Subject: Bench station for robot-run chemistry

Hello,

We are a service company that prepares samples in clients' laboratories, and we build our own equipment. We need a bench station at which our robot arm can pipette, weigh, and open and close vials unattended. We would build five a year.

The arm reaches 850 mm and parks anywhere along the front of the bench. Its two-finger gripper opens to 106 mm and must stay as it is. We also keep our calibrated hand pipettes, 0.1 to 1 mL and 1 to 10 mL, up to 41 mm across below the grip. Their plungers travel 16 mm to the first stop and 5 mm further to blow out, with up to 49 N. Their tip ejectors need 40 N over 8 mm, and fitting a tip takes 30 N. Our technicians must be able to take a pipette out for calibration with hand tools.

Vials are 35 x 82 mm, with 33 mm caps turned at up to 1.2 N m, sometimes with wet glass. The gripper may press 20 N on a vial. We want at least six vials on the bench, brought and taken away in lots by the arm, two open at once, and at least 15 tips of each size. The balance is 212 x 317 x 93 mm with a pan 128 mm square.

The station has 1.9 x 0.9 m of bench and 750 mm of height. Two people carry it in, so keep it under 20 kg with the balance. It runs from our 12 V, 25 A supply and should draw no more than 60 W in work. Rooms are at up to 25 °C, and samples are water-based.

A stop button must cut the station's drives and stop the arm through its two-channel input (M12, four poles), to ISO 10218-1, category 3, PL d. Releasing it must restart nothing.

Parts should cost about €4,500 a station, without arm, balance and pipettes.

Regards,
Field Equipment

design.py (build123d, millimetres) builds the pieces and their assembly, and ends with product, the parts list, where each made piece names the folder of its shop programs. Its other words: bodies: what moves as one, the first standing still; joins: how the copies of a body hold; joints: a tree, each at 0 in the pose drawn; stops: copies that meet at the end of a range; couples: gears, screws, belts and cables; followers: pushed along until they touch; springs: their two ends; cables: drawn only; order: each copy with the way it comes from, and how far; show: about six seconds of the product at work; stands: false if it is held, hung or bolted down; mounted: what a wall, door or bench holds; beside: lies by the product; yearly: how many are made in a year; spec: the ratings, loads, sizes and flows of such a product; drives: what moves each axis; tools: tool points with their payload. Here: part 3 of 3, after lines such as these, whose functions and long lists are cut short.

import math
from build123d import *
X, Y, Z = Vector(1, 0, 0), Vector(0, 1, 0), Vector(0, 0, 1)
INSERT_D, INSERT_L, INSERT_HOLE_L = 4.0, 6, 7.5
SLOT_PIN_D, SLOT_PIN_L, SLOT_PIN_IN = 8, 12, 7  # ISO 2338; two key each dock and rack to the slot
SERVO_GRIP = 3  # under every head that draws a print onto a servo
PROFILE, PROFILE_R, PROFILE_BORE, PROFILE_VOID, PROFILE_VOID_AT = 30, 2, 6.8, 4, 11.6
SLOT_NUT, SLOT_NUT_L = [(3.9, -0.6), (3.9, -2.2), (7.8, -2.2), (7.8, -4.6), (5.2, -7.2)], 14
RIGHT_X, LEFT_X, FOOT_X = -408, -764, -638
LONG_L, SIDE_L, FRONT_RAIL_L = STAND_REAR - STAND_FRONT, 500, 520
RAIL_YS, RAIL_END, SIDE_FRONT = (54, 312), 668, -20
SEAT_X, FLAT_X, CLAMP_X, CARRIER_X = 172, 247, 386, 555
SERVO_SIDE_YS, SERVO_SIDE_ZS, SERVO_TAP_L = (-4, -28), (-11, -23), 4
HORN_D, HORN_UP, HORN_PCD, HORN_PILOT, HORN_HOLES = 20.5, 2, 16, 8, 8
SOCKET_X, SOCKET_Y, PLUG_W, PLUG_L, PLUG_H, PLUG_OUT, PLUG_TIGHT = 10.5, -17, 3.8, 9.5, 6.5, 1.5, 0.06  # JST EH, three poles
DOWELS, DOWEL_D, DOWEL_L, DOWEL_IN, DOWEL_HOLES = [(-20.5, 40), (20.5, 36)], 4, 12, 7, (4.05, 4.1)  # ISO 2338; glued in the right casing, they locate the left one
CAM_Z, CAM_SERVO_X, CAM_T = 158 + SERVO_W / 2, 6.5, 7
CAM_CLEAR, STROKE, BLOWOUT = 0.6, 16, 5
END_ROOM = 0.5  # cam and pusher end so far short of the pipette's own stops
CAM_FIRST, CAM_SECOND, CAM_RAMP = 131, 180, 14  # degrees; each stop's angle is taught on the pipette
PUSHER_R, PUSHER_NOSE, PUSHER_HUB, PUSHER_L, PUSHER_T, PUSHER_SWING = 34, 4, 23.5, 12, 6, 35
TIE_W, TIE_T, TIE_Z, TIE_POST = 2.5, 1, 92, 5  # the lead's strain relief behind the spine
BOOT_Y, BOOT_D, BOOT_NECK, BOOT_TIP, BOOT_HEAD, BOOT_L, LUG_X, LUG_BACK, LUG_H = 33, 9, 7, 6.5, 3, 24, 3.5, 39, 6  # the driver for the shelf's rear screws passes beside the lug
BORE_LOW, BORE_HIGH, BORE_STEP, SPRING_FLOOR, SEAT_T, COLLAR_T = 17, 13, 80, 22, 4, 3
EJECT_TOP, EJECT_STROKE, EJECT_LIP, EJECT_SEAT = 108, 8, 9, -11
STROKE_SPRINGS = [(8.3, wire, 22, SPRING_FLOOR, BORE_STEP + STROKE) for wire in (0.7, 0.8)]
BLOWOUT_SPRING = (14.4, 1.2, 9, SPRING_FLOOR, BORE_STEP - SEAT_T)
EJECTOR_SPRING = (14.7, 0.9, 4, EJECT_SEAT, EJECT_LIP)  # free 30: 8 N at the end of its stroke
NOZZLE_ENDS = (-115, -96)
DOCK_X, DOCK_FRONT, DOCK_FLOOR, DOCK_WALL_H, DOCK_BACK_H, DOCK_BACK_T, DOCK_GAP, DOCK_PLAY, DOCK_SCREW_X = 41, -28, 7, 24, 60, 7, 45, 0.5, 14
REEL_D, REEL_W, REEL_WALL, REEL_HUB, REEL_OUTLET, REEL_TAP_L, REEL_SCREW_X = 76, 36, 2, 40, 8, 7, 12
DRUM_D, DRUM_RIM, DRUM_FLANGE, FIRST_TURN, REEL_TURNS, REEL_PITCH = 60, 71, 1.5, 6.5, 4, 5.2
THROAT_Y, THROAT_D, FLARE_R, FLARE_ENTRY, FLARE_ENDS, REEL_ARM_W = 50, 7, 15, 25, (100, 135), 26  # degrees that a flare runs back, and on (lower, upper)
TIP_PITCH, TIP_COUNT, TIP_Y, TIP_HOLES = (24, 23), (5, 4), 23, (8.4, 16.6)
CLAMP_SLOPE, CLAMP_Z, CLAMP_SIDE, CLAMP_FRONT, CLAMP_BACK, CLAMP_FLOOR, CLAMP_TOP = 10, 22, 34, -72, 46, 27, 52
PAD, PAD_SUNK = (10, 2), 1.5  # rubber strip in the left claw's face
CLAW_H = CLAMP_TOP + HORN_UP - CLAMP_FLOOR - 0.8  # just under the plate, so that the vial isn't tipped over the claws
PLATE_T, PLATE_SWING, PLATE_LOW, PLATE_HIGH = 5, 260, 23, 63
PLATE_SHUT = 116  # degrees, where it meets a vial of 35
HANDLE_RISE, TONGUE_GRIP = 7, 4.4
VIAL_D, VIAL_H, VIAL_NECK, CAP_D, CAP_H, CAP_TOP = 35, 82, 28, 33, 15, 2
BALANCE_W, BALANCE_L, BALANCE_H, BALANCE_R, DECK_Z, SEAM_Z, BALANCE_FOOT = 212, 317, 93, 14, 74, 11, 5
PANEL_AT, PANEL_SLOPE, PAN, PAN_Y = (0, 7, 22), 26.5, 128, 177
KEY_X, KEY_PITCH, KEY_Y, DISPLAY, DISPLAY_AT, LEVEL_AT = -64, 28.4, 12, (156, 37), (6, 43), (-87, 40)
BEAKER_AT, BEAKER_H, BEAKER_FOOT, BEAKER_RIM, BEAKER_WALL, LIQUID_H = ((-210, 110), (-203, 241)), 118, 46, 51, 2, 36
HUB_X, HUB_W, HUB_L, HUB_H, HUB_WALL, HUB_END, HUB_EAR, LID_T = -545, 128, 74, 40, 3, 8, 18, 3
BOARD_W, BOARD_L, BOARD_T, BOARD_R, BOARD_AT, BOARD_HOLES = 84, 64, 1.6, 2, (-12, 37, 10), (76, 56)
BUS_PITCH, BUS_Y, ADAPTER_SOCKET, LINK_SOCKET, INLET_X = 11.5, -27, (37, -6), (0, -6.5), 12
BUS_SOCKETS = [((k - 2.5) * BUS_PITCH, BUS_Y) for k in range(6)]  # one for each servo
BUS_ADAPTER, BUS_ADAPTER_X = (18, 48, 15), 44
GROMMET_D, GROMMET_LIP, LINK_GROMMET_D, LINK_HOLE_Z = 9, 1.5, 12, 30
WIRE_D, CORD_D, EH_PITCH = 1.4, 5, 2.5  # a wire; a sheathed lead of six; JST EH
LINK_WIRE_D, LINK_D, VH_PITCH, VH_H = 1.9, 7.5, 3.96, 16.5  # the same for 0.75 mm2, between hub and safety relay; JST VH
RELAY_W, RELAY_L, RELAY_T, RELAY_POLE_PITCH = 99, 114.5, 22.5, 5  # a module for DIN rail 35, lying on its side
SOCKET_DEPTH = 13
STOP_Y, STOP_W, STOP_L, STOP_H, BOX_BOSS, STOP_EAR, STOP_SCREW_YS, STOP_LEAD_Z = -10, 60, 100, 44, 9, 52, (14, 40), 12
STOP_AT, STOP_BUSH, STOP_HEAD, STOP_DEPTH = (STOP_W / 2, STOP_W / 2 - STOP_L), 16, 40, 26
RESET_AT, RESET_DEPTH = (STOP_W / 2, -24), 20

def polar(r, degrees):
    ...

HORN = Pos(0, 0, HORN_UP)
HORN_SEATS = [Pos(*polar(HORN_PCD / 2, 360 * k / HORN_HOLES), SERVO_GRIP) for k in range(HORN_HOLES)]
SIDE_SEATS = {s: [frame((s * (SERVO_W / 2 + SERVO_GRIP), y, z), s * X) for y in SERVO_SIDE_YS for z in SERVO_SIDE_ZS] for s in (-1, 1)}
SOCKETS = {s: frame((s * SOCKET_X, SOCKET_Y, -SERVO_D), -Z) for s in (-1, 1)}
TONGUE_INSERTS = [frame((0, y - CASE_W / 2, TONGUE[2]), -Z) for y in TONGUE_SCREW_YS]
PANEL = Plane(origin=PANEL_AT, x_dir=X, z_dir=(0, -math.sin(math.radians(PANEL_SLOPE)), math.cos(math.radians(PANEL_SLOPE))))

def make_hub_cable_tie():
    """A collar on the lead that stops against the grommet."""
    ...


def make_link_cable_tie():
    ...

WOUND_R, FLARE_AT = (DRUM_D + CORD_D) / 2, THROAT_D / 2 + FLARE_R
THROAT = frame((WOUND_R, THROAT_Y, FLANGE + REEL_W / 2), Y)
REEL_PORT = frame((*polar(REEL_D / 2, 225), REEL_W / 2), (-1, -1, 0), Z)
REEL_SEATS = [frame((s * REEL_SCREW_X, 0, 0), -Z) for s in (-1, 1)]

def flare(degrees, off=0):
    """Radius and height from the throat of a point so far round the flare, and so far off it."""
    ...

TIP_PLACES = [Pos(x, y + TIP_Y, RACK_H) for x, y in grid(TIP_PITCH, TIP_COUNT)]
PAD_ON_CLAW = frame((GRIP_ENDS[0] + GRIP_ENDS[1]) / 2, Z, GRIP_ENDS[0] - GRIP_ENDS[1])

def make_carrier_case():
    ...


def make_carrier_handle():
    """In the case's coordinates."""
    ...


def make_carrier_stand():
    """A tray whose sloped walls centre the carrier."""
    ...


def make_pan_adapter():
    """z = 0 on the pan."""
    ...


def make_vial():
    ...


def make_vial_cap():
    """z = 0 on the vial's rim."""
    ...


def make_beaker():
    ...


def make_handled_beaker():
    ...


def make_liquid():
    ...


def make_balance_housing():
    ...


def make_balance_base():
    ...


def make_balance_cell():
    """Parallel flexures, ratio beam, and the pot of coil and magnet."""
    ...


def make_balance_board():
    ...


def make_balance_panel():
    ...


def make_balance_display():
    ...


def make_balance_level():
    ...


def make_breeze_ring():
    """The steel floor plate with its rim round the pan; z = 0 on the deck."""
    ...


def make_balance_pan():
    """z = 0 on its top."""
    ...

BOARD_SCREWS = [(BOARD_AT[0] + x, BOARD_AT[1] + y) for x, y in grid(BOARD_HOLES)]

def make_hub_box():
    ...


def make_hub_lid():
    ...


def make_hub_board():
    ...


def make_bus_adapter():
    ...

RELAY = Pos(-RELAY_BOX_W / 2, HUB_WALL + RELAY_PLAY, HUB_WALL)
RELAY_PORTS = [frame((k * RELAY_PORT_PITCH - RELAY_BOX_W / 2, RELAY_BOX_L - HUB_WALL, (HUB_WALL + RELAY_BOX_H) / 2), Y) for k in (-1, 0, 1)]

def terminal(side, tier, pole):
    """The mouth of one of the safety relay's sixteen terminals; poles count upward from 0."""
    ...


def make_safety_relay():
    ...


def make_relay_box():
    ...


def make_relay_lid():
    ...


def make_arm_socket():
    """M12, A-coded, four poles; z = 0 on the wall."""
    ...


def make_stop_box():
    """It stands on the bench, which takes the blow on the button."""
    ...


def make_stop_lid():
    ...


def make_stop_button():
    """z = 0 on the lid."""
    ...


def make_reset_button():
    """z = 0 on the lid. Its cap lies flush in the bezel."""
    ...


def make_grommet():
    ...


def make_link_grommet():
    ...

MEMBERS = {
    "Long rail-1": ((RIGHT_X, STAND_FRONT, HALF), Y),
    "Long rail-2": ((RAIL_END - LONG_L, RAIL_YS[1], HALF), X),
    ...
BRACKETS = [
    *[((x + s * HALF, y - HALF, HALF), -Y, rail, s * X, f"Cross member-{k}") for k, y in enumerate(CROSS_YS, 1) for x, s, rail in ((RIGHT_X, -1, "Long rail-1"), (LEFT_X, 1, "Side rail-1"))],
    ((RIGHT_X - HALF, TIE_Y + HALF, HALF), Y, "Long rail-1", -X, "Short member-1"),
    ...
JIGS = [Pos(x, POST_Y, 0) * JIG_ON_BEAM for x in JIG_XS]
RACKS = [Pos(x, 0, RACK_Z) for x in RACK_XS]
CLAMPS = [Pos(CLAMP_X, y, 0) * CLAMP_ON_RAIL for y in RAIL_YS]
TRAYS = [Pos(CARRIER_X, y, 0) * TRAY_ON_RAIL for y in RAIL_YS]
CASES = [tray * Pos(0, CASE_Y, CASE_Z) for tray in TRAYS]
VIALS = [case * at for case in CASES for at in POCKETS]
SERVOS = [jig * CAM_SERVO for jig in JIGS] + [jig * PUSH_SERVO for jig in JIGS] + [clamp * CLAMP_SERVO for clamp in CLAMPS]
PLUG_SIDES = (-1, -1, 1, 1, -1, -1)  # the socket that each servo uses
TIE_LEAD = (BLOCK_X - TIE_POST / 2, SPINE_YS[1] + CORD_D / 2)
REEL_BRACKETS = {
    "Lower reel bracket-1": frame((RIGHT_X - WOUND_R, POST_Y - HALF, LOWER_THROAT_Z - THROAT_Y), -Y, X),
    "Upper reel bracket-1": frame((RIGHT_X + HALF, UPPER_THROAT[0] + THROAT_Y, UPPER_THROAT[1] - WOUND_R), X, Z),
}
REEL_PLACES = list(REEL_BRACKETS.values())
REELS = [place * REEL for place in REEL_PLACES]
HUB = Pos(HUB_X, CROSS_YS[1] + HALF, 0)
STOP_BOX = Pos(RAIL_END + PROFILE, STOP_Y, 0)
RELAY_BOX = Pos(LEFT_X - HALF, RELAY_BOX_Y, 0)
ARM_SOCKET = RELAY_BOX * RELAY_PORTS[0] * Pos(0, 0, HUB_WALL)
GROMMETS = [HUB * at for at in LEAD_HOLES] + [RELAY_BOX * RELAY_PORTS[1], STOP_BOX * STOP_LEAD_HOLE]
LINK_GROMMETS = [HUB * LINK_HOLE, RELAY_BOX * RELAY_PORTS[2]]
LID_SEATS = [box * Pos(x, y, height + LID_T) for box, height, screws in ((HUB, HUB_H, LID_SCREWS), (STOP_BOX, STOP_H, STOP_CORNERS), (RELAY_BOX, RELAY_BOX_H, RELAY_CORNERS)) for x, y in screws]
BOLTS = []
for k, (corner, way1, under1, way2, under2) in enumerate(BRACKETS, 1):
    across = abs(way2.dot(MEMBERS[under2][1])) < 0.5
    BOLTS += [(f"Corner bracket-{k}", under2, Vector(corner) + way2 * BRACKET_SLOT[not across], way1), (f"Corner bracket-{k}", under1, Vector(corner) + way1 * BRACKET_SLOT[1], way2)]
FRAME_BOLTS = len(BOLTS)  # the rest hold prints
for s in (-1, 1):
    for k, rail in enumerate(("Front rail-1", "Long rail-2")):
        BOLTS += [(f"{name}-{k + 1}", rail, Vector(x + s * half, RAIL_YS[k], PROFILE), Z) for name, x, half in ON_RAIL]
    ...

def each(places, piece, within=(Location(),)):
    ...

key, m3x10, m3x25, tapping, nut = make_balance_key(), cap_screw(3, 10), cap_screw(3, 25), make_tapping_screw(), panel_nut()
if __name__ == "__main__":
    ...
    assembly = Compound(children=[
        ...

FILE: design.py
        *each(TRAYS, make_carrier_stand()),  # Carrier stand
        *each(CASES, make_carrier_case()),  # Carrier case
        *each(CASES, make_carrier_handle()),  # Carrier handle
        *each(CASES, m3x10, [at * Pos(0, 0, TONGUE_GRIP) for at in TONGUE_INSERTS]),  # Carrier screw
        *each(VIALS, make_vial()),  # Vial
        *each(VIALS, make_vial_cap(), [Pos(0, 0, VIAL_H)]),  # Vial cap
        make_balance_base(),  # Balance base-1
        make_balance_housing(),  # Balance housing-1
        make_balance_cell(),  # Balance cell-1
        make_balance_board(),  # Balance electronics-1
        PANEL.location * make_balance_panel(),  # Balance panel-1
        PANEL.location * Pos(*DISPLAY_AT) * make_balance_display(),  # Balance display-1
        PANEL.location * Pos(*LEVEL_AT) * make_balance_level(),  # Balance level-1
        *each([PANEL.location * Pos(KEY_X + k * KEY_PITCH, KEY_Y, 0.6) for k in range(5)], key),  # Balance key
        PANEL.location * Pos(KEY_X + 5 * KEY_PITCH, KEY_Y, 0.6) * key,  # Balance zero key-1
        Pos(0, PAN_Y, DECK_Z) * make_breeze_ring(),  # Balance breeze ring-1
        Pos(0, PAN_Y, BALANCE_H) * make_balance_pan(),  # Balance pan-1
        Pos(0, PAN_Y, BALANCE_H) * make_pan_adapter(),  # Pan adapter-1
        Pos(*BEAKER_AT[0]) * make_handled_beaker(),  # Handled beaker-1
        Pos(*BEAKER_AT[0]) * make_liquid(),  # Liquid-1
        Pos(*BEAKER_AT[1]) * Rot(0, 0, 90) * make_beaker(),  # Waste beaker-1
        HUB * make_hub_box(),  # Hub box-1
        HUB * make_hub_lid(),  # Hub lid-1
        HUB * Pos(*BOARD_AT) * make_hub_board(),  # Hub board-1
        HUB * Pos(BUS_ADAPTER_X, HUB_L - HUB_WALL - 0.3, HUB_WALL) * make_bus_adapter(),  # Bus adapter-1
        STOP_BOX * make_stop_box(),  # Stop box-1
        STOP_BOX * make_stop_lid(),  # Stop lid-1
        STOP_BOX * Pos(*STOP_AT, STOP_H + LID_T) * make_stop_button(),  # Stop button-1
        STOP_BOX * Pos(*RESET_AT, STOP_H + LID_T) * make_reset_button(),  # Reset button-1
        *each([STOP_BOX * Pos(*at, STOP_H) for at in (STOP_AT, RESET_AT)], nut),  # Stop button nut
        RELAY_BOX * make_relay_box(),  # Relay box-1
        RELAY_BOX * make_relay_lid(),  # Relay lid-1
        RELAY_BOX * RELAY * make_safety_relay(),  # Safety relay-1
        ARM_SOCKET * make_arm_socket(),  # Arm socket-1
        RELAY_BOX * RELAY_PORTS[0] * Rot(0, 0, 90) * nut,  # Arm socket nut-1
        *each(GROMMETS, make_grommet()),  # Grommet
        *each(GROMMETS, make_hub_cable_tie(), [Pos(0, 0, -GROMMET_LIP - TIE_W / 2)]),  # Hub cable tie
        *each(LINK_GROMMETS, make_link_grommet()),  # Link grommet
        *each(LINK_GROMMETS, make_link_cable_tie(), [Pos(0, 0, -GROMMET_LIP - TIE_W / 2)]),  # Link cable tie
        *each(LID_SEATS, tapping),  # Lid screw
        *each([HUB], tapping, [Pos(x, y, BOARD_AT[2] + BOARD_T) for x, y in BOARD_SCREWS]),  # Board screw
    ])


# ================================================================ product
def copies(name, first, count=1):
    return [f"{name}-{first + k}" for k in range(count)]


def nth(name, k, count):
    """The copies of that name in unit k, which has count of them."""
    return copies(name, k * count + 1, count)


def put(names, way=Z, travel=60):
    return {"put": [names] if isinstance(names, str) else list(names), "from": list(way), "travel": travel}


def in_place(names, how):
    return {"put": names, "in_place": how}


def ways(place):
    plane = Plane(place)
    return plane.y_dir, plane.z_dir


def group(name, steps, way=Z, travel=80):
    return [{"group": name, "steps": steps}, put("@" + name, way, travel)]


def spot(place, *at):
    return list((place * Pos(*at)).position)


def bolts(piece, member=None):
    """A screw inside the base frame is lowered in before it is pushed home. A print's screw comes with its washer on."""
    steps = []
    for k, (held, under, at, way) in enumerate(BOLTS, 1):
        if held != piece or member not in (None, under):
            continue
        if k > FRAME_BOLTS:
            n = k - FRAME_BOLTS
            steps += group(f"screw and washer {n}", [put(f"Print screw-{n}"), put(f"Print washer-{n}", -way, 20)], way, 20)
        elif at.Z < PROFILE and abs(way.X) > 0.5:
            steps.append({"put": [f"Frame screw-{k}"], "path": [list(way * 28), list(Z * 40)]})
        else:
            steps.append(put(f"Frame screw-{k}", way, 20))
    return steps


def fit_member(member, way=Z):
    """Nuts slide in from the end, and its own brackets are screwed on, before it goes to its place."""
    steps = [put(member), put([f"Slot nut-{k}" for k, bolt in enumerate(BOLTS, 1) if bolt[1] == member], MEMBERS[member][1], LONG_L + 20)]
    for k, (_, way1, _, _, under2) in enumerate(BRACKETS, 1):
        if under2 == member:
            steps += [put(f"Corner bracket-{k}", way1, 40), *bolts(f"Corner bracket-{k}", member)]
    return group(member.lower(), steps, way)

def tighten(*pairs):
    return [step for k, (_, _, under1, _, under2) in enumerate(BRACKETS, 1) if (under1, under2) in pairs for step in bolts(f"Corner bracket-{k}", under1)]


def bolt_on(piece, way=Z):
    return [put(piece, way, 80), *bolts(piece)]


def pin_on(piece, k):
    """A dock or rack gets its two slot pins first."""
    pins = nth("Slot pin", k, 2)
    joins.extend([pin, piece, "glue"] for pin in pins)
    return [*group(f"pinned {piece.lower()}", [put(piece), put(pins, -Z, 15)]), *bolts(piece)]


def fit_reel(k, way):
    """The reel is screwed to its bracket from behind before that goes on the post."""
    bracket, out = list(REEL_BRACKETS)[k], ways(REEL_PLACES[k])[1]
    steps = [put(bracket), put([f"Reel case-{k + 1}", f"Reel drum-{k + 1}"], out, 45), put(nth("Reel screw", k, 2), -out, 15)]
    return [*group(f"{SIZES[k].lower()} jig's reel", steps, way), *bolts(bracket)]


def servo(k):
    return [f"Servo case-{k + 1}", f"Servo horn-{k + 1}", f"Servo lamp-{k + 1}", *nth("Servo cover screw", k, 4)]


def plugs(k):
    return [f"Bus plug-{k + 1}"]


def on_horn(k, piece):
    return [f"Servo horn-{k + 1}", piece, *nth("Horn screw", k, HORN_HOLES)]


def fixed(k):
    return [name for name in servo(k) if "horn" not in name] + plugs(k)


SIZES, PLACES = ("Small", "Large"), ("front", "rear")
JIG_NAMES = [f"{size.lower()} jig" for size in SIZES]
bodies, joints, couples, stops, followers, springs, drives, joins, cables = {"bench": []}, [], [], [], [], [], [], [], []

order = [
    *fit_member("Long rail-1"), *fit_member("Side rail-1"), *fit_member("Rack foot-1"),
    *fit_member("Cross member-1"), *fit_member("Cross member-2"), *fit_member("Short member-1"),
    *tighten(*[(rail, member) for rail in ("Long rail-1", "Side rail-1", "Rack foot-1") for member in ("Cross member-1", "Cross member-2", "Short member-1")]),
    *fit_member("Post-1"), *fit_member("Post-2"), *tighten(("Long rail-1", "Post-1"), ("Side rail-1", "Post-2")),
    *group("rack stand", [*fit_member("Cross member-3"), *fit_member("Rack leg-1", -Z), *fit_member("Rack leg-2", -Z), *tighten(("Cross member-3", "Rack leg-1"), ("Cross member-3", "Rack leg-2"))]),
    *tighten(("Long rail-1", "Rack leg-1"), ("Rack foot-1", "Rack leg-2")), *fit_reel(0, -X),
    *fit_member("Short member-5"), *tighten(("Short member-5", "Post-2")),
    *fit_member("Beam-1"), *fit_member("Short member-2", -Y), *fit_member("Short member-3", Y), *fit_member("Short member-4", Y),
    *tighten(*[("Beam-1", member) for member in MEMBERS]), *fit_reel(1, X),
    *fit_member("Side rail-2"), *fit_member("Front rail-1"), *fit_member("Long rail-2"), *tighten(("Side rail-2", "Front rail-1"), ("Side rail-2", "Long rail-2")),
    *pin_on("Small tip rack-1", 2), *pin_on("Large tip rack-1", 3), *bolt_on("Marker plate-1"), put(["Marker base-5", "Marker sphere-5"]),
    *group("hub", [
        put("Hub box-1"), put("Hub board-1"), put(copies("Board screw", 1, 4), Z, 40), put("Bus adapter-1"), put("Link grommet-1", -X, 10), in_place(["Link cable tie-1"], "tied"),
        *group("hub lid", [put("Hub lid-1"), put(copies("Grommet", 1, 3), Z, 10), in_place(copies("Hub cable tie", 1, 3), "tied")]),
        put(copies("Lid screw", 1, 4), Z, 15)], Y),
    *bolts("Hub box-1"),
    *group("stop", [
        put("Stop box-1"), put("Grommet-5", Y, 10), in_place(["Hub cable tie-5"], "tied"),
        *group("stop lid", [put("Stop lid-1"), put(["Stop button-1", "Reset button-1"]), put(copies("Stop button nut", 1, 2), -Z)]),
        put(copies("Lid screw", 5, 4), Z, 15)], X),
    *bolts("Stop box-1"),
    # The relay box is bolted on empty: its socket would stand in the driver's way.
    *bolt_on("Relay box-1", -X),
    put("Arm socket-1", Y, 20), put("Arm socket nut-1", -Y, 15), put(["Grommet-4", "Link grommet-2"], Y, 10), in_place(["Hub cable tie-4", "Link cable tie-2"], "tied"),
    put("Safety relay-1"), put("Relay lid-1"), put(copies("Lid screw", 9, 4), Z, 15),
]
# Where a join says press, a plug holds by its friction lock and a knurled insert is melted in
joins += [["Marker base-5", "Marker plate-1", "glue"], *[[*plugs(k), servo(k)[0], "press"] for k in range(len(SERVOS))]]


SERVO_RATED, SERVO_PEAK, SERVO_SPEED = 0.82, 4.1, 276  # XM430-W350 on 12 V: N m for good, N m at stall, degrees a second


def drive(name, k, on, piece, axis, swing):
    bodies[name] = on_horn(k, piece)
    joints.append({"name": name, "type": "hinge", "on": on, "moves": name, "at": spot(SERVOS[k], 0, 0, 0), "axis": list(axis), "range": [0, swing]})
    drives.append({"joint": name, "by": servo(k)[:2], "rated": SERVO_RATED, "peak": SERVO_PEAK, "speed": SERVO_SPEED, "brake": False})


for k, (size, name, jig) in enumerate(zip(SIZES, JIG_NAMES, JIGS)):
    n, low, (back, up) = k + 1, size.lower(), ways(jig)
    grip, shaft, rod_, ejector_, seal, seat, button = f"Pipette grip-{n}", f"{size} nozzle shaft-1", f"{size} plunger-1", f"{size} ejector-1", f"{size} piston seal-1", f"Blowout seat-{n}", f"Pipette button-{n}"
    coils, ejector_parts = [f"{size} stroke spring-1", f"Blowout spring-{n}", f"Ejector spring-{n}"], [ejector_, f"Ejector bar-{n}", f"Ejector button-{n}"]
    pipette_fixed = [grip, shaft, f"Pipette counter-{n}", f"Pipette lock ring-{n}", *coils]
    inserts, markers = nth("Insert", k, 4), nth("Marker base", k, 2) + nth("Marker sphere", k, 2)
    bands, tie, boot, dowels = [f"Lower band-{n}", f"Upper band-{n}"], f"Jig cable tie-{n}", f"Lead boot-{n}", nth("Casing dowel", k, 2)
    shelf, handle, tab = (nth("Servo screw", 2 * row + k, 4) for row in range(3))
    bodies[name] = [f"Right casing-{n}", f"Left casing-{n}", f"Jig handle-{n}", *fixed(k), *fixed(k + 2), *shelf, *handle, *tab, *inserts, *nth("Casing screw", k, 4), *markers,
                    *bands, tie, boot, *dowels, *pipette_fixed, *[seal] * (not k)]
    bodies[f"{low} plunger"], bodies[f"{low} blowout seat"], bodies[f"{low} ejector"] = [rod_, button, *[seal] * k], [seat], ejector_parts
    joints.append({"name": f"{name} lift", "type": "slide", "on": "bench", "moves": name, "at": spot(jig, 0, 0, 0), "axis": list(up), "range": [0, 130], "lifts_off": True, "comes_out": True})
    reel = f"{low} reel"
    bodies[reel] = [f"Reel drum-{n}"]
    joints.append({"name": reel, "type": "hinge", "on": "bench", "moves": reel, "at": spot(REELS[k], 0, 0, 0), "axis": list(ways(REELS[k])[1])})
    slant = (jig * Pos(0, BOOT_Y, -BOOT_L)).position - (REEL_PLACES[k] * THROAT).position
    couples.append({"follows": reel, "drive": f"{name} lift", "ratio": math.degrees(slant.normalized().dot(up) / WOUND_R), "cable": True})
    drive(f"{low} cam", k, name, f"Plunger cam-{n}", X, CAM_SECOND)
    drive(f"{low} pusher", k + 2, name, f"Ejector pusher-{n}", back, PUSHER_SWING)
    for part, travel, mover, pushed_by, top, bottom in (
        ("plunger", STROKE + BLOWOUT, button, f"Plunger cam-{n}", [rod_, grip], [button, grip]),
        ("blowout seat", BLOWOUT, seat, rod_, [seat, grip], None),
        ("ejector", EJECT_STROKE, ejector_parts[-1], f"Ejector pusher-{n}", [ejector_, grip], [ejector_, shaft]),
    ):
        joint = f"{low} {part}"
        joints.append({"name": joint, "type": "slide", "on": name, "moves": joint, "at": spot(jig, 0, 0, BORE_STEP), "axis": list(-up), "range": [0, travel + END_ROOM]})
        followers.append({"joint": joint, "between": [mover, pushed_by], "toward": -1})
        stops += [{"joint": joint, "at": at, "between": pair} for at, pair in ((0, top), (travel + END_ROOM, bottom)) if pair]
    for spring, part, (*_, z0, z1) in zip(coils, ("plunger", "blowout seat", "ejector"), (STROKE_SPRINGS[k], BLOWOUT_SPRING, EJECTOR_SPRING)):
        springs.append({"copy": spring, "from": [name, spot(jig, 0, 0, z0)], "to": [f"{low} {part}", spot(jig, 0, 0, z1)]})
    joins += [[insert, f"Right casing-{n}", "press"] for insert in inserts] + [[base, f"Jig handle-{n}", "glue"] for base in markers[:2]]
    joins += [[tie, f"Right casing-{n}", "tie"]] + [[pin, f"Right casing-{n}", "glue"] for pin in dowels]
    order += [*pin_on(f"Dock-{n}", k), *group(name, [
        put(f"Right casing-{n}"), put(inserts, -X, 10), put(dowels, -X, 10), put(servo(k), up), put(shelf, -up, 30),
        put(f"Plunger cam-{n}", -X, 20), put(nth("Horn screw", k, HORN_HOLES), -X, 15),
        put(f"Jig handle-{n}", up), put(handle, up, 70), put(markers[::2], up, 20), put(markers[1::2], up, 20),
        *group(f"{low} pipette", [put([*pipette_fixed, rod_, button, seal, seat, *ejector_parts]), in_place(bands, "wound")], -X), put(boot, -X, 15),
        *group(f"{name} left half", [put(f"Left casing-{n}"), put(servo(k + 2), -X), put(tab, X, 10), put(f"Ejector pusher-{n}", back, 20), put(nth("Horn screw", k + 2, HORN_HOLES), back, 30)], -X),
        put(nth("Casing screw", k, 4), -X, 45), put(plugs(k), X, 10), put(plugs(k + 2), -back, 10), in_place([tie], "tied")], up, 180)]

for k, place in enumerate(PLACES):
    n, carrier, up, lift = k + 1, f"{place} carrier", ways(CLAMPS[k])[1], ways(CASES[k])[1]
    base, case = f"Clamp base-{n}", f"Carrier case-{n}"
    claw_inserts, case_inserts, vials, caps = nth("Insert", 2 + k, 4), nth("Insert", 8 + k, 2), nth("Vial", k, 4), nth("Vial cap", k, 4)
    drive(f"{place} clamp", k + 4, "bench", f"Clamp plate-{n}", -up, PLATE_SWING)
    pad, bearing = f"Claw pad-{n}", [f"Bearing outer ring-{n}", f"Bearing inner ring-{n}"]
    bodies[f"{place} clamp"].append(bearing[1])
    # The bearing's glue sets with the plate screwed on, which lines it up with the horn. The servo still comes out below.
    joins += [[pad, f"Left claw-{n}", "glue"], [bearing[0], base, "glue"], [bearing[1], f"Clamp plate-{n}", "glue"]]
    bodies[carrier] = [case, f"Carrier handle-{n}", *case_inserts, *nth("Carrier screw", k, 2), *vials, *caps]
    joints.append({"name": f"{carrier} lift", "type": "slide", "on": "bench", "moves": carrier, "at": spot(CASES[k], 0, 0, 0), "axis": list(lift), "range": [0, 60], "lifts_off": True, "comes_out": True})
    joins += [[insert, base, "press"] for insert in claw_inserts] + [[insert, case, "press"] for insert in case_inserts] + [[vial, case, "rests"] for vial in vials]
    order += [
        *bolt_on(f"Round seat-{n}"), *bolt_on(f"Flat plate-{n}"), *bolt_on(f"Carrier stand-{n}"),
        *group(f"{place} clamp", [put(base), put(claw_inserts, up, 10), put(servo(k + 4), -up), put(nth("Servo screw", 6 + k, 4), X, 30), put(plugs(k + 4), -up, 30),
                                  *group(f"{place} left claw", [put(f"Left claw-{n}"), put(pad, ways(CLAMPS[k] * PAD_ON_CLAW)[0], 10)], up),
                                  put(f"Right claw-{n}", up), put(nth("Claw screw", k, 4), up, 40)]),
        *bolts(base), put(bearing, up, 20), put(f"Clamp plate-{n}", up, 30), put(nth("Horn screw", k + 4, HORN_HOLES), up, 25),
        *group(carrier, [put(case), put(case_inserts, -lift, 20), put(f"Carrier handle-{n}", -lift), put(nth("Carrier screw", k, 2), -lift, 20)], lift),
        put(vials, lift), put(caps, lift, 20)]

BALANCE_PARTS = {  # finish, grams
    "base": ("#d8d2bc plastic", 2300), "housing": ("#f1e9d0 plastic", 520), "cell": ("aluminium", 1350), "electronics": ("green plastic", 110),
    "panel": ("#d3dde2 plastic", 6), "display": ("#222326 plastic", 30), "level": ("white plastic", 0.3), "key": ("#2c5aa6 plastic", 0.4),
    "zero key": ("#d8505a plastic", 0.4), "breeze ring": ("stainless steel", 380), "pan": ("stainless steel", 230),
}
TIPS = TIP_COUNT[0] * TIP_COUNT[1]
joins += [[tip, f"{size} tip rack-1", "rests"] for size in SIZES for tip in copies(f"{size} tip", 1, TIPS)]
joins += [["Pan adapter-1", "Balance pan-1", "rests"], ["Liquid-1", "Handled beaker-1", "rests"], [f"Large tip-{TIPS + 1}", "Waste beaker-1", "rests"]]
order += [
    put(copies("Small tip", 1, TIPS), Z, 90), put(copies("Large tip", 1, TIPS), Z, 140),
    put([name for part in BALANCE_PARTS for name in copies(f"Balance {part}", 1, 5 if part == "key" else 1)], Z, 120), put("Pan adapter-1"),
    put(["Handled beaker-1", "Waste beaker-1"], Z, 130), put(f"Large tip-{TIPS + 1}", Z, 130),
    put("Liquid-1", Z, 130),  # it is poured
]


def lead(*points, poles=(-1, 0, 1), pitches=(EH_PITCH, EH_PITCH)):
    """Wires side by side through points (body, place, where, heading[, the way they lie]), in the place's axes. At each end the poles lie along the place's y."""
    wires, across = [[] for _ in poles], ways(points[0][1])[0]
    for k, (body, place, at, way, *lie) in enumerate(points):
        here = Vector(spot(place, *at))
        heading, *lie = [(Vector(spot(place, *Vector(at) + Vector(v))) - here).normalized() for v in (way, *lie)]
        pitch = {0: pitches[0], len(points) - 1: pitches[1]}.get(k)
        row = lie[0] if lie else ways(place)[0] if pitch or abs(heading.Z) > 0.9 else Z.cross(heading).normalized()
        across = row if row.dot(across) >= 0 else -row
        for wire, pole in zip(wires, poles):
            wire.append([body, list(here + across * pole * (pitch or WIRE_D)), list(heading)])
    cables.extend({"d": WIRE_D, "finish": "black rubber", "through": wire} for wire in wires)


def cord(*points, d=CORD_D):
    """A sheathed lead of six wires, or one wire, through points (body, place, where, heading), in the place's axes."""
    through = [[body, spot(place, *at), list((Vector(spot(place, *way)) - place.position).normalized())] for body, place, at, way in points]
    cables.append({"d": d, "finish": "black rubber", "through": through})


def on_bench(*points):
    return [("bench", HERE, at, way) for at, way in points]


def plug_end(body, k):
    return body, SERVOS[k] * SOCKETS[PLUG_SIDES[k]], (0, 0, PLUG_OUT), -Z


def through_grommet(place, way=1):
    """Outward from the sheath's end behind the cable tie, or inward to it."""
    return [("bench", place, (0, 0, z), way * Z) for z in (SHEATH_END, LID_T + GROMMET_LIP)[::way]]


def core(place, k, d):
    """Where wire k of six leaves its sheath behind that grommet."""
    return "bench", place, (*polar(d, 60 * k), SHEATH_END), -Z


def to_relay(start, side, tier, pole, d=WIRE_D):
    """One wire from the relay box's rear wall, round the relay's end and into a terminal."""
    end = terminal(side, tier, pole)
    x, y, z = end.position
    lane = side * (RELAY_W / 2 + (10, -2)[tier])
    cord(start, ("bench", RELAY_BOX * RELAY, (lane - side * 10, RELAY_L + (13, 8)[tier], z), (side, -0.3, 0)), ("bench", RELAY_BOX * RELAY, (lane, y + 10, z), -Y),
         ("bench", RELAY_BOX * RELAY * end, (0, 0, -1), -Z), d=d)


# Supply: one rail, 12 V, from an outside 25 A supply at the hub's XT30 inlet, through a 15 A fuse. It parts into feeds A and B, fused at 7.5 A,
# which go by the link (6 x 0.75 mm2, JST VH) to the safety relay's paths 13-14 and 23-24 and come back as rails A (sockets 1 to 3) and B (4 to 6).
# Each path is two force-guided contacts in series, rated 8 A, and carries 6.9 A with its three servos stalled. The relay itself has a 0.5 A fuse (A1, A2).
# Stop: the button's two NC contacts are the relay's two channels (S11-S12, S21-S22), of opposite polarity, so that a crushed or cut lead trips it.
# Paths 33-34 and 43-44 are the two channels of the arm's stop input, on pins 1-2 and 3-4 of the M12 socket.
# With the mushroom released nothing starts until the blue button (S33-S34) is pressed and let go; a welded contact or a bridged channel refuses that.
# Each servo has its own bridge, encoder and controller and takes 2.3 A at stall, 13.8 A in all. Each has its own hub socket, 3 A fuse and
# three wires (ground, 12 V, data; 22 AWG), so no EH plug or slip ring, rated 3 A, carries more than one servo. Two share a PUR sheath:
#   sockets 1, 2 - lower reel - small jig's cam and pusher;  3, 4 - rear and front clamp;  5, 6 - upper reel - large jig's cam and pusher.
# The USB bus adapter drives the common data line. The balance has its own adapter.
HERE, FLOOR, ARCH, SHEATH_END = Location(), CORD_D / 2, HUB_H + 24, -GROMMET_LIP - TIE_W - 1
BOARD_TOP, ACROSS, BUNCHED = HUB * Pos(*BOARD_AT) * Pos(0, 0, BOARD_T), Rot(0, 0, 90), WIRE_D
for k, at in enumerate(BUS_SOCKETS):
    lead(("bench", BOARD_TOP * Pos(*at) * ACROSS, (0, 0, 7), Z), ("bench", GROMMETS[k // 2] * ACROSS, ((k % 2 - 0.5) * WIRE_D, 0, SHEATH_END), Z), pitches=(EH_PITCH, BUNCHED))
lead(("bench", BOARD_TOP, (*ADAPTER_SOCKET, 6), Z), ("bench", HUB, (34, 31, 29), X),
     ("bench", HUB * Pos(BUS_ADAPTER_X, HUB_L - 43.5, HUB_WALL + BUS_ADAPTER[2] - 5) * ACROSS, (0, 0, 0), -Z), poles=(-0.5, 0.5), pitches=(2 * EH_PITCH,) * 2)

# The link, pole by pole: rail A (14), feed A (13), A1, A2, feed B (23), rail B (24)
for k, ends in enumerate([(1, 0, 0), (-1, 0, 0), (-1, 1, 0), (1, 1, 0), (-1, 0, 1), (1, 0, 1)]):
    pole = BOARD_TOP * Pos(*LINK_SOCKET) * Pos((k - 2.5) * VH_PITCH, 0, VH_H)
    cord(core(LINK_GROMMETS[0], k, LINK_WIRE_D), ("bench", pole, (-8, -0.5 * k * LINK_WIRE_D, 8), X), ("bench", pole, (0, 0, 0), -Z), d=LINK_WIRE_D)
    to_relay(core(LINK_GROMMETS[1], k, LINK_WIRE_D), *ends, LINK_WIRE_D)
cord(*through_grommet(LINK_GROMMETS[0]), *on_bench(((-690, 585, 34), (-1, 0.3, 0.05)), ((LEFT_X, 601, PROFILE + 6), (-1, 0.05, 0)), ((-804, 591, 26), (-1, -1, -0.55))), *through_grommet(LINK_GROMMETS[1], -1), d=LINK_D)
for k, (side, pole) in enumerate((side, pole) for pole in (2, 3) for side in (-1, 1)):
    to_relay(("bench", ARM_SOCKET, (*polar(2.5, 45 + 90 * k), -SOCKET_DEPTH), -Z), side, 0, pole)
# The stop lead, pair by pair: channel 1, channel 2, reset
for k, (pair, side) in enumerate((pair, side) for pair in range(3) for side in (-1, 1)):
    to_relay(core(GROMMETS[3], k, WIRE_D), side, 1, pair + 1)
    button = STOP_BOX * (Pos(*RESET_AT, -RESET_DEPTH) if pair == 2 else Pos(*STOP_AT, -STOP_DEPTH) * Pos(0, 5 * pair - 2.5)) * Pos(2.5 * side, 0, STOP_H + LID_T)
    cord(core(GROMMETS[4], k, WIRE_D), ("bench", button, (0, 4, -7), (0, -1, 1)), ("bench", button, (0, 0, 0), Z), d=WIRE_D)

# Each reel's fixed lead runs from the hub along the inside of the right rail, and ends at the slip ring.
# Its spring pulls the jig's lead in with 2.5 N. Over the flare (friction 0.3, 130 degrees at most) that is 1.3 N coming in and 5 N going out,
# and the lead sags 25 at most. The front clamp, the farthest place, draws 610 (small jig) or 700 (large) of the 817 on the drum.
# The arm lifts a jig 12 off its pins, draws it out forward and carries it upright, facing front. It takes tips from the front row first.
TO_REEL = [
    on_bench(((-563, 535, ARCH), (1, -0.75, 0)), ((-500, 518, PROFILE + 4), (1, -0.1, -0.1)), ((-440, 478, PROFILE + 3), (0.3, -1, -0.1)), ((-436, 400, FLOOR), -Y), ((-436, 322, PROFILE + 5), -Y),
             ((-440, 272, PROFILE + 4), (-0.2, -1, -0.2)), ((-478, 205, FLOOR), (-0.6, -1, 0)), ((-500, 160, 22), (-0.1, -0.6, 1))),
    on_bench(((-514, 540, ARCH), (1, -0.4, 0)), ((-455, 519, PROFILE + 7), (1, -0.5, -0.25)), ((-430, 474, PROFILE + 2), (0.05, -1, -0.1)), ((-429, 400, FLOOR), -Y), ((-429, 322, PROFILE + 5), -Y),
             ((-424, 272, 62), (0.1, -0.6, 1)), ((-410, 262, 150), (0.5, 0.25, 1))),
]


def over_flare(k):
    """Through the throat and round the flare, to where the lead leaves it for the docked jig's boot."""
    throat = REEL_PLACES[k] * THROAT
    boot = (throat.inverse() * JIGS[k] * Pos(0, BOOT_Y, -BOOT_L)).position
    out, up = math.hypot(boot.X, boot.Y) - FLARE_AT, boot.Z
    wrap = math.degrees(math.atan2(out, up) + math.asin((FLARE_R + CORD_D / 2) / math.hypot(out, up)))
    plane = throat * Rot(0, 0, math.degrees(math.atan2(boot.Y, boot.X)))
    return [("bench", plane, (r, 0, z), (across, 0, along)) for a in (0, wrap) for (r, z), (along, across) in [(flare(a, CORD_D / 2), polar(1, a))]]


for k, (name, jig, reel) in enumerate(zip(JIG_NAMES, JIGS, REELS)):
    cord(*through_grommet(GROMMETS[2 * k]), *TO_REEL[k], *[("bench", reel * REEL_PORT, (0, 0, z), -Z) for z in (REEL_OUTLET, 2)])
    (x, y), top = TIE_LEAD, TIE_Z + 8
    wound = [("bench" if n else f"{SIZES[k].lower()} reel", reel * Rot(0, 0, 45 * n), (WOUND_R, 0, FIRST_TURN + n / 8 * REEL_PITCH), Y) for n in range(8 * REEL_TURNS + 1)]
    cord(*wound, *over_flare(k), *[(name, jig, (0, BOOT_Y, z), Z) for z in (-BOOT_L, LUG_H + BOOT_HEAD)], (name, jig, (x / 2, (BOOT_Y + y) / 2, DOCK_BACK_H), (0.9, -0.15, 1)),
         *[(name, jig, (x, y, z), Z) for z in (TIE_Z - 3, top)])
    lead((name, jig, (x + WIRE_D / 2, y, top), Z), (name, jig, (55, 20, CAM_Z - 22), Z), plug_end(name, k), pitches=(BUNCHED, EH_PITCH))
    lead((name, jig, (x - WIRE_D / 2, y, top), Z), (name, jig, (23, 35, 112), (-1, 0.8, 0), (0.8, 1, 0)), (name, jig, (10, 42, 100), (-1, 0, -1)), (name, jig, (-34, 34, 82), -X),
         (name, jig, (-52, 10, 82), -Y, Z), (name, jig, (-57, -30, 86), -Y, Z), (name, jig, (-50.5, -36.5, 86), X, Z), plug_end(name, k + 2), pitches=(BUNCHED, EH_PITCH))


def to_clamp(k):
    """Over the rail beside the base, and in at its bay."""
    x, y = CLAMP_X + CLAMP_SIDE + 9, RAIL_YS[k]
    return [*on_bench(((x, y, PROFILE + 4), -Y), ((x, y - 32, 20), (-0.1, -1, -1))), ("bench", CLAMPS[k], (24, -SOCKET_Y, -5), -X), plug_end("bench", k + 4)]


FORK = Pos(CLAMP_X + 50, RAIL_YS[1] + 95, FLOOR) * Rot(0, 0, -60)  # where the clamps' wires leave their sheath
cord(*through_grommet(GROMMETS[1]), *on_bench(((-555, 570, ARCH), (0.1, 1, 0)), ((-512, 627, ARCH - 12), (1, 0.1, -0.15)), ((RIGHT_X, 629, PROFILE + 5), (1, 0, -0.15)), ((-280, 618, FLOOR), (1, -0.3, 0)),
                                    ((0, 470, FLOOR), (1, -0.15, 0)), ((340, 455, FLOOR), (1, -0.05, 0))), ("bench", FORK, (0, 0, 0), X))
lead(("bench", FORK, (0, 0, WIRE_D / 2), X), *on_bench(((CLAMP_X + 46, RAIL_YS[1] + 45, 18), (-0.2, -1, 0.6))), *to_clamp(1), pitches=(BUNCHED, EH_PITCH))
lead(("bench", FORK, (0, 0, -WIRE_D / 2), X), *on_bench(((CLAMP_X + 72, RAIL_YS[1] + 45, 14), (0.2, -1, 0.6)), ((CLAMP_X + 74, RAIL_YS[1], PROFILE + 4), -Y), ((CLAMP_X + 80, RAIL_YS[1] - 70, WIRE_D), -Y),
                                                        ((CLAMP_X + 74, RAIL_YS[0] + 70, WIRE_D), (-0.2, -1, 0))), *to_clamp(0), pitches=(BUNCHED, EH_PITCH))
cord(*through_grommet(GROMMETS[3]), *on_bench(((-832, 602, 22), (1, 1, 0.35)), ((LEFT_X, 621, PROFILE + 5), X), ((-660, 621, FLOOR), X), ((-510, 621, FLOOR), X), ((RIGHT_X, 623, PROFILE + 5), (1, 0, -0.15)), ((-282, 612, FLOOR), (1, -0.3, 0)),
                                    ((0, 464, FLOOR), (1, -0.15, 0)), ((220, 456, FLOOR + CORD_D), (1, 0.04, 0)), ((400, 472, FLOOR), (1, 0.12, 0)), ((RAIL_END, 505, FLOOR), X), ((RAIL_END + 52, 455, FLOOR), -Y),
                                    ((RAIL_END + 60, 70, FLOOR), -Y)),
     *through_grommet(GROMMETS[4], -1))


def made(names, material, finish):
    return {name: {"folder": name.lower().replace(" ", "_"), "material": material, "finish": finish} for name in names}


def bought(name, finish, material, grams=None, **more):
    return {"bought": name, "finish": finish, "material": material, **({"grams": grams} if grams else {}), **more}


def thread(d, pitch, place, z0, z1, male=False):
    return {"male": male, "d": d, "pitch": pitch, "from": spot(place, 0, 0, z0), "to": spot(place, 0, 0, z1)}


SERVO = "Dynamixel XM430-W350 bus servo, 12 V, 353.5:1, 4.1 N m, absolute magnetic encoder"
PIPETTE = "air-displacement pipette, 0.1 to 1 mL (small) or 1 to 10 mL (large)"
BALANCE = "electronic precision balance, 212 x 317 x 93, pan 128 x 128"
MARKER, STOP = "motion capture marker 12 mm on an adhesive base", "emergency stop button 16 mm, mushroom 40, latching, 2 NC with direct opening"
CABLE_REEL = "spring cable reel 76 x 36, 2.5 N, slip ring 6 x 3 A, with its PUR lead of 5 mm and 800 of stroke"
STEEL = "blackened steel"

product = {
    "name": "Jig station for robot-run chemistry: pipetting jigs, vial clamps and balance",
    "yearly": 5,
    "pieces": {
        **made(["Long rail", "Front rail", "Side rail", "Beam", "Cross member", "Post", "Short member", "Rack foot", "Rack leg"], "aluminium 6063-T6", "black anodised"),
        **made(["Dock", "Left casing", "Right casing", "Jig handle", "Plunger cam", "Ejector pusher", "Small tip rack", "Large tip rack", "Marker plate", "Round seat", "Flat plate", "Clamp base", "Left claw", "Right claw",
                "Clamp plate", "Carrier stand", "Carrier case", "Carrier handle", "Pan adapter", "Hub box", "Hub lid"], "PLA", "#d0d0ce plastic"),
        **made(["Stop box", "Stop lid"], "PLA", "#f0c814 plastic"),
        **made(["Relay box", "Relay lid"], "PLA", "black plastic"),
        **made(["Lower reel bracket", "Upper reel bracket"], "PA12", "black plastic"),
        **made(["Hub board"], "FR4", "green plastic"),
        "Corner bracket": bought("die-cast corner bracket for extrusion 30, slot 8", "black paint", "aluminium A380"),
        "Slot nut": bought("T-slot nut M6 for slot 8", "zinc steel", "steel", threads=[thread(6, 1, HERE, SLOT_NUT[0][1], SLOT_NUT[-1][1])]),
        "Frame screw": {"bought": "ISO4762 M6x12", "finish": STEEL},
        # The washer is captive on its screw (DIN 6900). Thread lock and 1.4 N m: 1.1 kN, or 14 MPa on the PLA.
        "Print screw": {"bought": "ISO4762 M6x14", "finish": STEEL},
        "Print washer": {"bought": "ISO7089 M6", "finish": STEEL},
        "Casing dowel": {"bought": f"ISO2338 {DOWEL_D}x{DOWEL_L}"},
        "Slot pin": {"bought": f"ISO2338 {SLOT_PIN_D}x{SLOT_PIN_L}"},
        **{f"Bearing {ring} ring": {"bought": "BEARING 6805"} for ring in ("outer", "inner")},
        "Claw pad": bought("self-adhesive rubber strip 10 x 2, 60 Shore A, cut to length", "#b4b4b2 rubber", "rubber EPDM"),
        # Horn and servo screws go in with medium thread lock; 2 and 3 of their length enter the servo.
        "Horn screw": {"bought": "ISO4762 M2x5", "finish": "stainless steel"},
        "Servo screw": {"bought": "ISO4762 M2.5x6"},
        "Casing screw": {"bought": "ISO4762 M3x25", "finish": STEEL},
        "Claw screw": {"bought": "ISO4762 M3x25", "finish": STEEL},
        "Carrier screw": {"bought": "ISO4762 M3x10"},
        "Reel screw": {"bought": "ISO4762 M3x10"},
        "Lid screw": {"bought": "TAPPING 2.9x9.5"},
        "Board screw": {"bought": "TAPPING 2.9x9.5"},
        "Insert": {"bought": f"INSERT M3x{INSERT_L}"},
        "Servo case": bought(SERVO, "#232326 paint", "aluminium", 76, threads=[thread(2.5, 0.45, at, -SERVO_GRIP, -SERVO_GRIP - SERVO_TAP_L) for at in SIDE_SEATS[1] + SIDE_SEATS[-1]]),
        "Servo horn": bought(SERVO, "#3a3a3e paint", "aluminium", 5, threads=[thread(2, 0.4, HORN * at, -SERVO_GRIP, -SERVO_GRIP - 2 * HORN_UP) for at in HORN_SEATS]),
        "Servo lamp": bought(SERVO, "#c8c8c8 plastic", "PC"),
        "Servo cover screw": bought(SERVO, "zinc steel", "steel"),
        "Bus plug": bought("JST EHR-3 keyed plug on its lead", "#e8e6dc plastic", "PA6"),
        # The tape's adhesive only keeps it on for fitting; the casings' grooves hold it.
        **{name: bought("self-adhesive sponge tape 6 x 2", "black rubber", "foam rubber EPDM") for name in ("Lower band", "Upper band")},
        **{name: bought("cable tie 2.5 x 100", "#d8d8d2 plastic", "PA6", flexible=True) for name in ("Jig cable tie", "Hub cable tie", "Link cable tie")},
        "Lead boot": bought("bend-relief boot for a 5 mm lead and a 7 mm hole, 90 Shore A", "black rubber", "TPE"),
        "Reel case": bought(CABLE_REEL, "black plastic", "PA6-GF30", 105, threads=[thread(3, 0.5, at, 0, -REEL_TAP_L) for at in REEL_SEATS]),
        "Reel drum": bought(CABLE_REEL, "black plastic", "acetal (POM)", 65),
        "Marker base": bought(MARKER, "black plastic", "ABS"),
        "Marker sphere": bought(MARKER, "#ececec plastic", "ABS"),
        "Pipette grip": bought(PIPETTE, "#f2e65a plastic", "PP", 38),
        "Pipette counter": bought(PIPETTE, "#d9d4a0 plastic", "PC"),
        "Pipette lock ring": bought(PIPETTE, "#2a2a2c plastic", "PP"),
        "Pipette button": bought(PIPETTE, "#8d8d94 plastic", "PP"),
        "Blowout seat": bought(PIPETTE, "black plastic", "acetal (POM)"),
        **{name: bought(PIPETTE, "stainless steel", "stainless steel 304") for name in ("Small stroke spring", "Large stroke spring", "Blowout spring", "Ejector spring", "Ejector bar")},
        "Ejector button": bought(PIPETTE, "white plastic", "PP"),
        **{f"{size} {part}": bought(PIPETTE, "white plastic", "PP") for size in SIZES for part in ("nozzle shaft", "ejector")},
        **{f"{size} plunger": bought(PIPETTE, "stainless steel", "stainless steel 316", grams) for size, grams in zip(SIZES, (28, 36))},
        **{f"{size} piston seal": bought(PIPETTE, "black rubber", "rubber FKM") for size in SIZES},
        "Small tip": bought("pipette tip 1 mL", "#dfe6e2 plastic", "PP", prop=True),
        "Large tip": bought("pipette tip 10 mL", "#dfe6e2 plastic", "PP", prop=True),
        "Vial": bought("screw-neck glass vial 50 mL, 35 x 82", "clear", "glass", threads=[thread(VIAL_NECK, 3, HERE, VIAL_H, VIAL_H - 14, True)]),
        "Vial cap": bought("screw cap 28 mm", "white plastic", "PP", threads=[thread(VIAL_NECK, 3, HERE, CAP_TOP - CAP_H, 0)]),
        "Handled beaker": bought("beaker with handle 500 mL", "clear", "PC"),
        "Waste beaker": bought("beaker 500 mL", "clear", "glass"),
        "Liquid": bought("water dyed green, 210 mL", "#4f9a1c plastic", "water", 212, prop=True),
        **{f"Balance {part}": bought(BALANCE, finish, "stainless steel 304" if "steel" in finish else "aluminium" if part in ("base", "cell") else "ABS", grams) for part, (finish, grams) in BALANCE_PARTS.items()},
        "Bus adapter": bought("U2D2 USB to servo bus adapter", "#4a4a4e plastic", "ABS", 9),
        "Stop button": bought(STOP, "#c0281e plastic", "PA6", 28, threads=[thread(STOP_BUSH, 1, HERE, 0, -10, True)]),
        "Stop button nut": bought("panel nut M16x1", "zinc steel", "steel", threads=[thread(STOP_BUSH, 1, HERE, 0, -3)]),
        "Reset button": bought("momentary push button 16 mm, flush, blue, 1 NO", "#2c5aa6 plastic", "PA6", 9, threads=[thread(STOP_BUSH, 1, HERE, 0, -10, True)]),
        "Safety relay": bought("safety relay 12 V 2.5 W, category 4 PL e, two channels with cross-fault detection, monitored reset, 4 NO 8 A, coded plug-in terminals", "#f0c814 plastic", "PA6", 200),
        "Arm socket": bought("M12 panel socket, A-coded, 4 poles, M16x1.5", "nickel", "brass", 16, threads=[thread(STOP_BUSH, 1.5, HERE, 0, -10, True)]),
        "Arm socket nut": bought("panel nut M16x1.5", "nickel", "brass", threads=[thread(STOP_BUSH, 1.5, HERE, 0, -3)]),
        "Link grommet": bought("rubber grommet for a 12 mm hole, bore 7.5", "black rubber", "rubber EPDM"),
        "Grommet": bought("rubber grommet for a 9 mm hole, bore 5", "black rubber", "rubber EPDM"),
    },
    "bodies": bodies,
    "joins": joins,
    "joints": joints,
    "couples": couples,
    "stops": stops,
    "followers": followers,
    "springs": springs,
    "drives": drives,
    "tools": [{"on": f"{size} nozzle shaft-1", "at": spot(jig, 0, 0, end), "payload_kg": 0.02} for size, jig, end in zip(SIZES, JIGS, NOZZLE_ENDS)],
    "cables": cables,
    "order": order,
    "show": [
        {"move": {"small cam": CAM_FIRST, "large cam": CAM_FIRST, "front clamp": PLATE_SHUT}, "seconds": 1},
        {"move": {"small cam": 0, "large cam": 0, "rear clamp": PLATE_SHUT}, "seconds": 1},
        {"move": {"small cam": CAM_SECOND, "large cam": CAM_SECOND}, "seconds": 1.2},
        {"move": {"small cam": 0, "large cam": 0, "front clamp": 0}, "seconds": 1},
        {"move": {"small pusher": PUSHER_SWING, "large pusher": PUSHER_SWING, "rear clamp": 0}, "seconds": 1},
        {"move": {"small pusher": 0, "large pusher": 0}, "seconds": 0.6},
    ],
    "stands": False,
    "mounted": ["Long rail-1", "Side rail-1", "Side rail-2"],
    "beside": ["Balance base-1", "Handled beaker-1", "Waste beaker-1"],
    "spec": {
        "grams": 15000, "volts": 12, "watts": 60,
        # rated is the servo's lasting torque. For a moment the cam asks 1.1 N m at 49 N and the pusher 1.4 N m at 40 N: over that, and a third of its peak.
        "work": [
            *[{"drive": f"{size.lower()} cam", "by": "motor", "out": f"{size.lower()} plunger", "travel": STROKE + BLOWOUT, "newtons": 49, "rated": 1000 * SERVO_RATED} for size in SIZES],
            *[{"drive": f"{size.lower()} pusher", "by": "motor", "out": f"{size.lower()} ejector", "travel": EJECT_STROKE, "newtons": 40, "rated": 1000 * SERVO_RATED} for size in SIZES],
        ],
        # The thrust of fitting a tip, on the rack; the gripper's push on a vial's cap; the wedged vial on a claw.
        "loads": [
            *[{"on": f"{size} tip rack-1", "newtons": 30, "way": list(-Z), "at": spot(rack * TIP_PLACES[0], 0, -10, 0)} for size, rack in zip(SIZES, RACKS)],
            {"on": "Clamp base-1", "newtons": 20, "way": list(-Z), "at": spot(CLAMPS[0], 0, CLAMP_FRONT + 15, CLAMP_FLOOR)},
            {"on": "Left claw-1", "newtons": 120, "way": list(-ways(CLAMPS[0] * PAD_ON_CLAW)[0]), "at": spot(CLAMPS[0] * PAD_ON_CLAW, 0, -PAD_SUNK, CLAMP_FLOOR + CLAW_H - 3)},
        ],
        "flows": [{"of": "air", "bar": 0.1, "in": spot(jig, 0, 0, end + 2), "out": spot(jig, 0, 0, -35), "bore": 2} for jig, end in zip(JIGS, NOZZLE_ENDS)],
    },
}
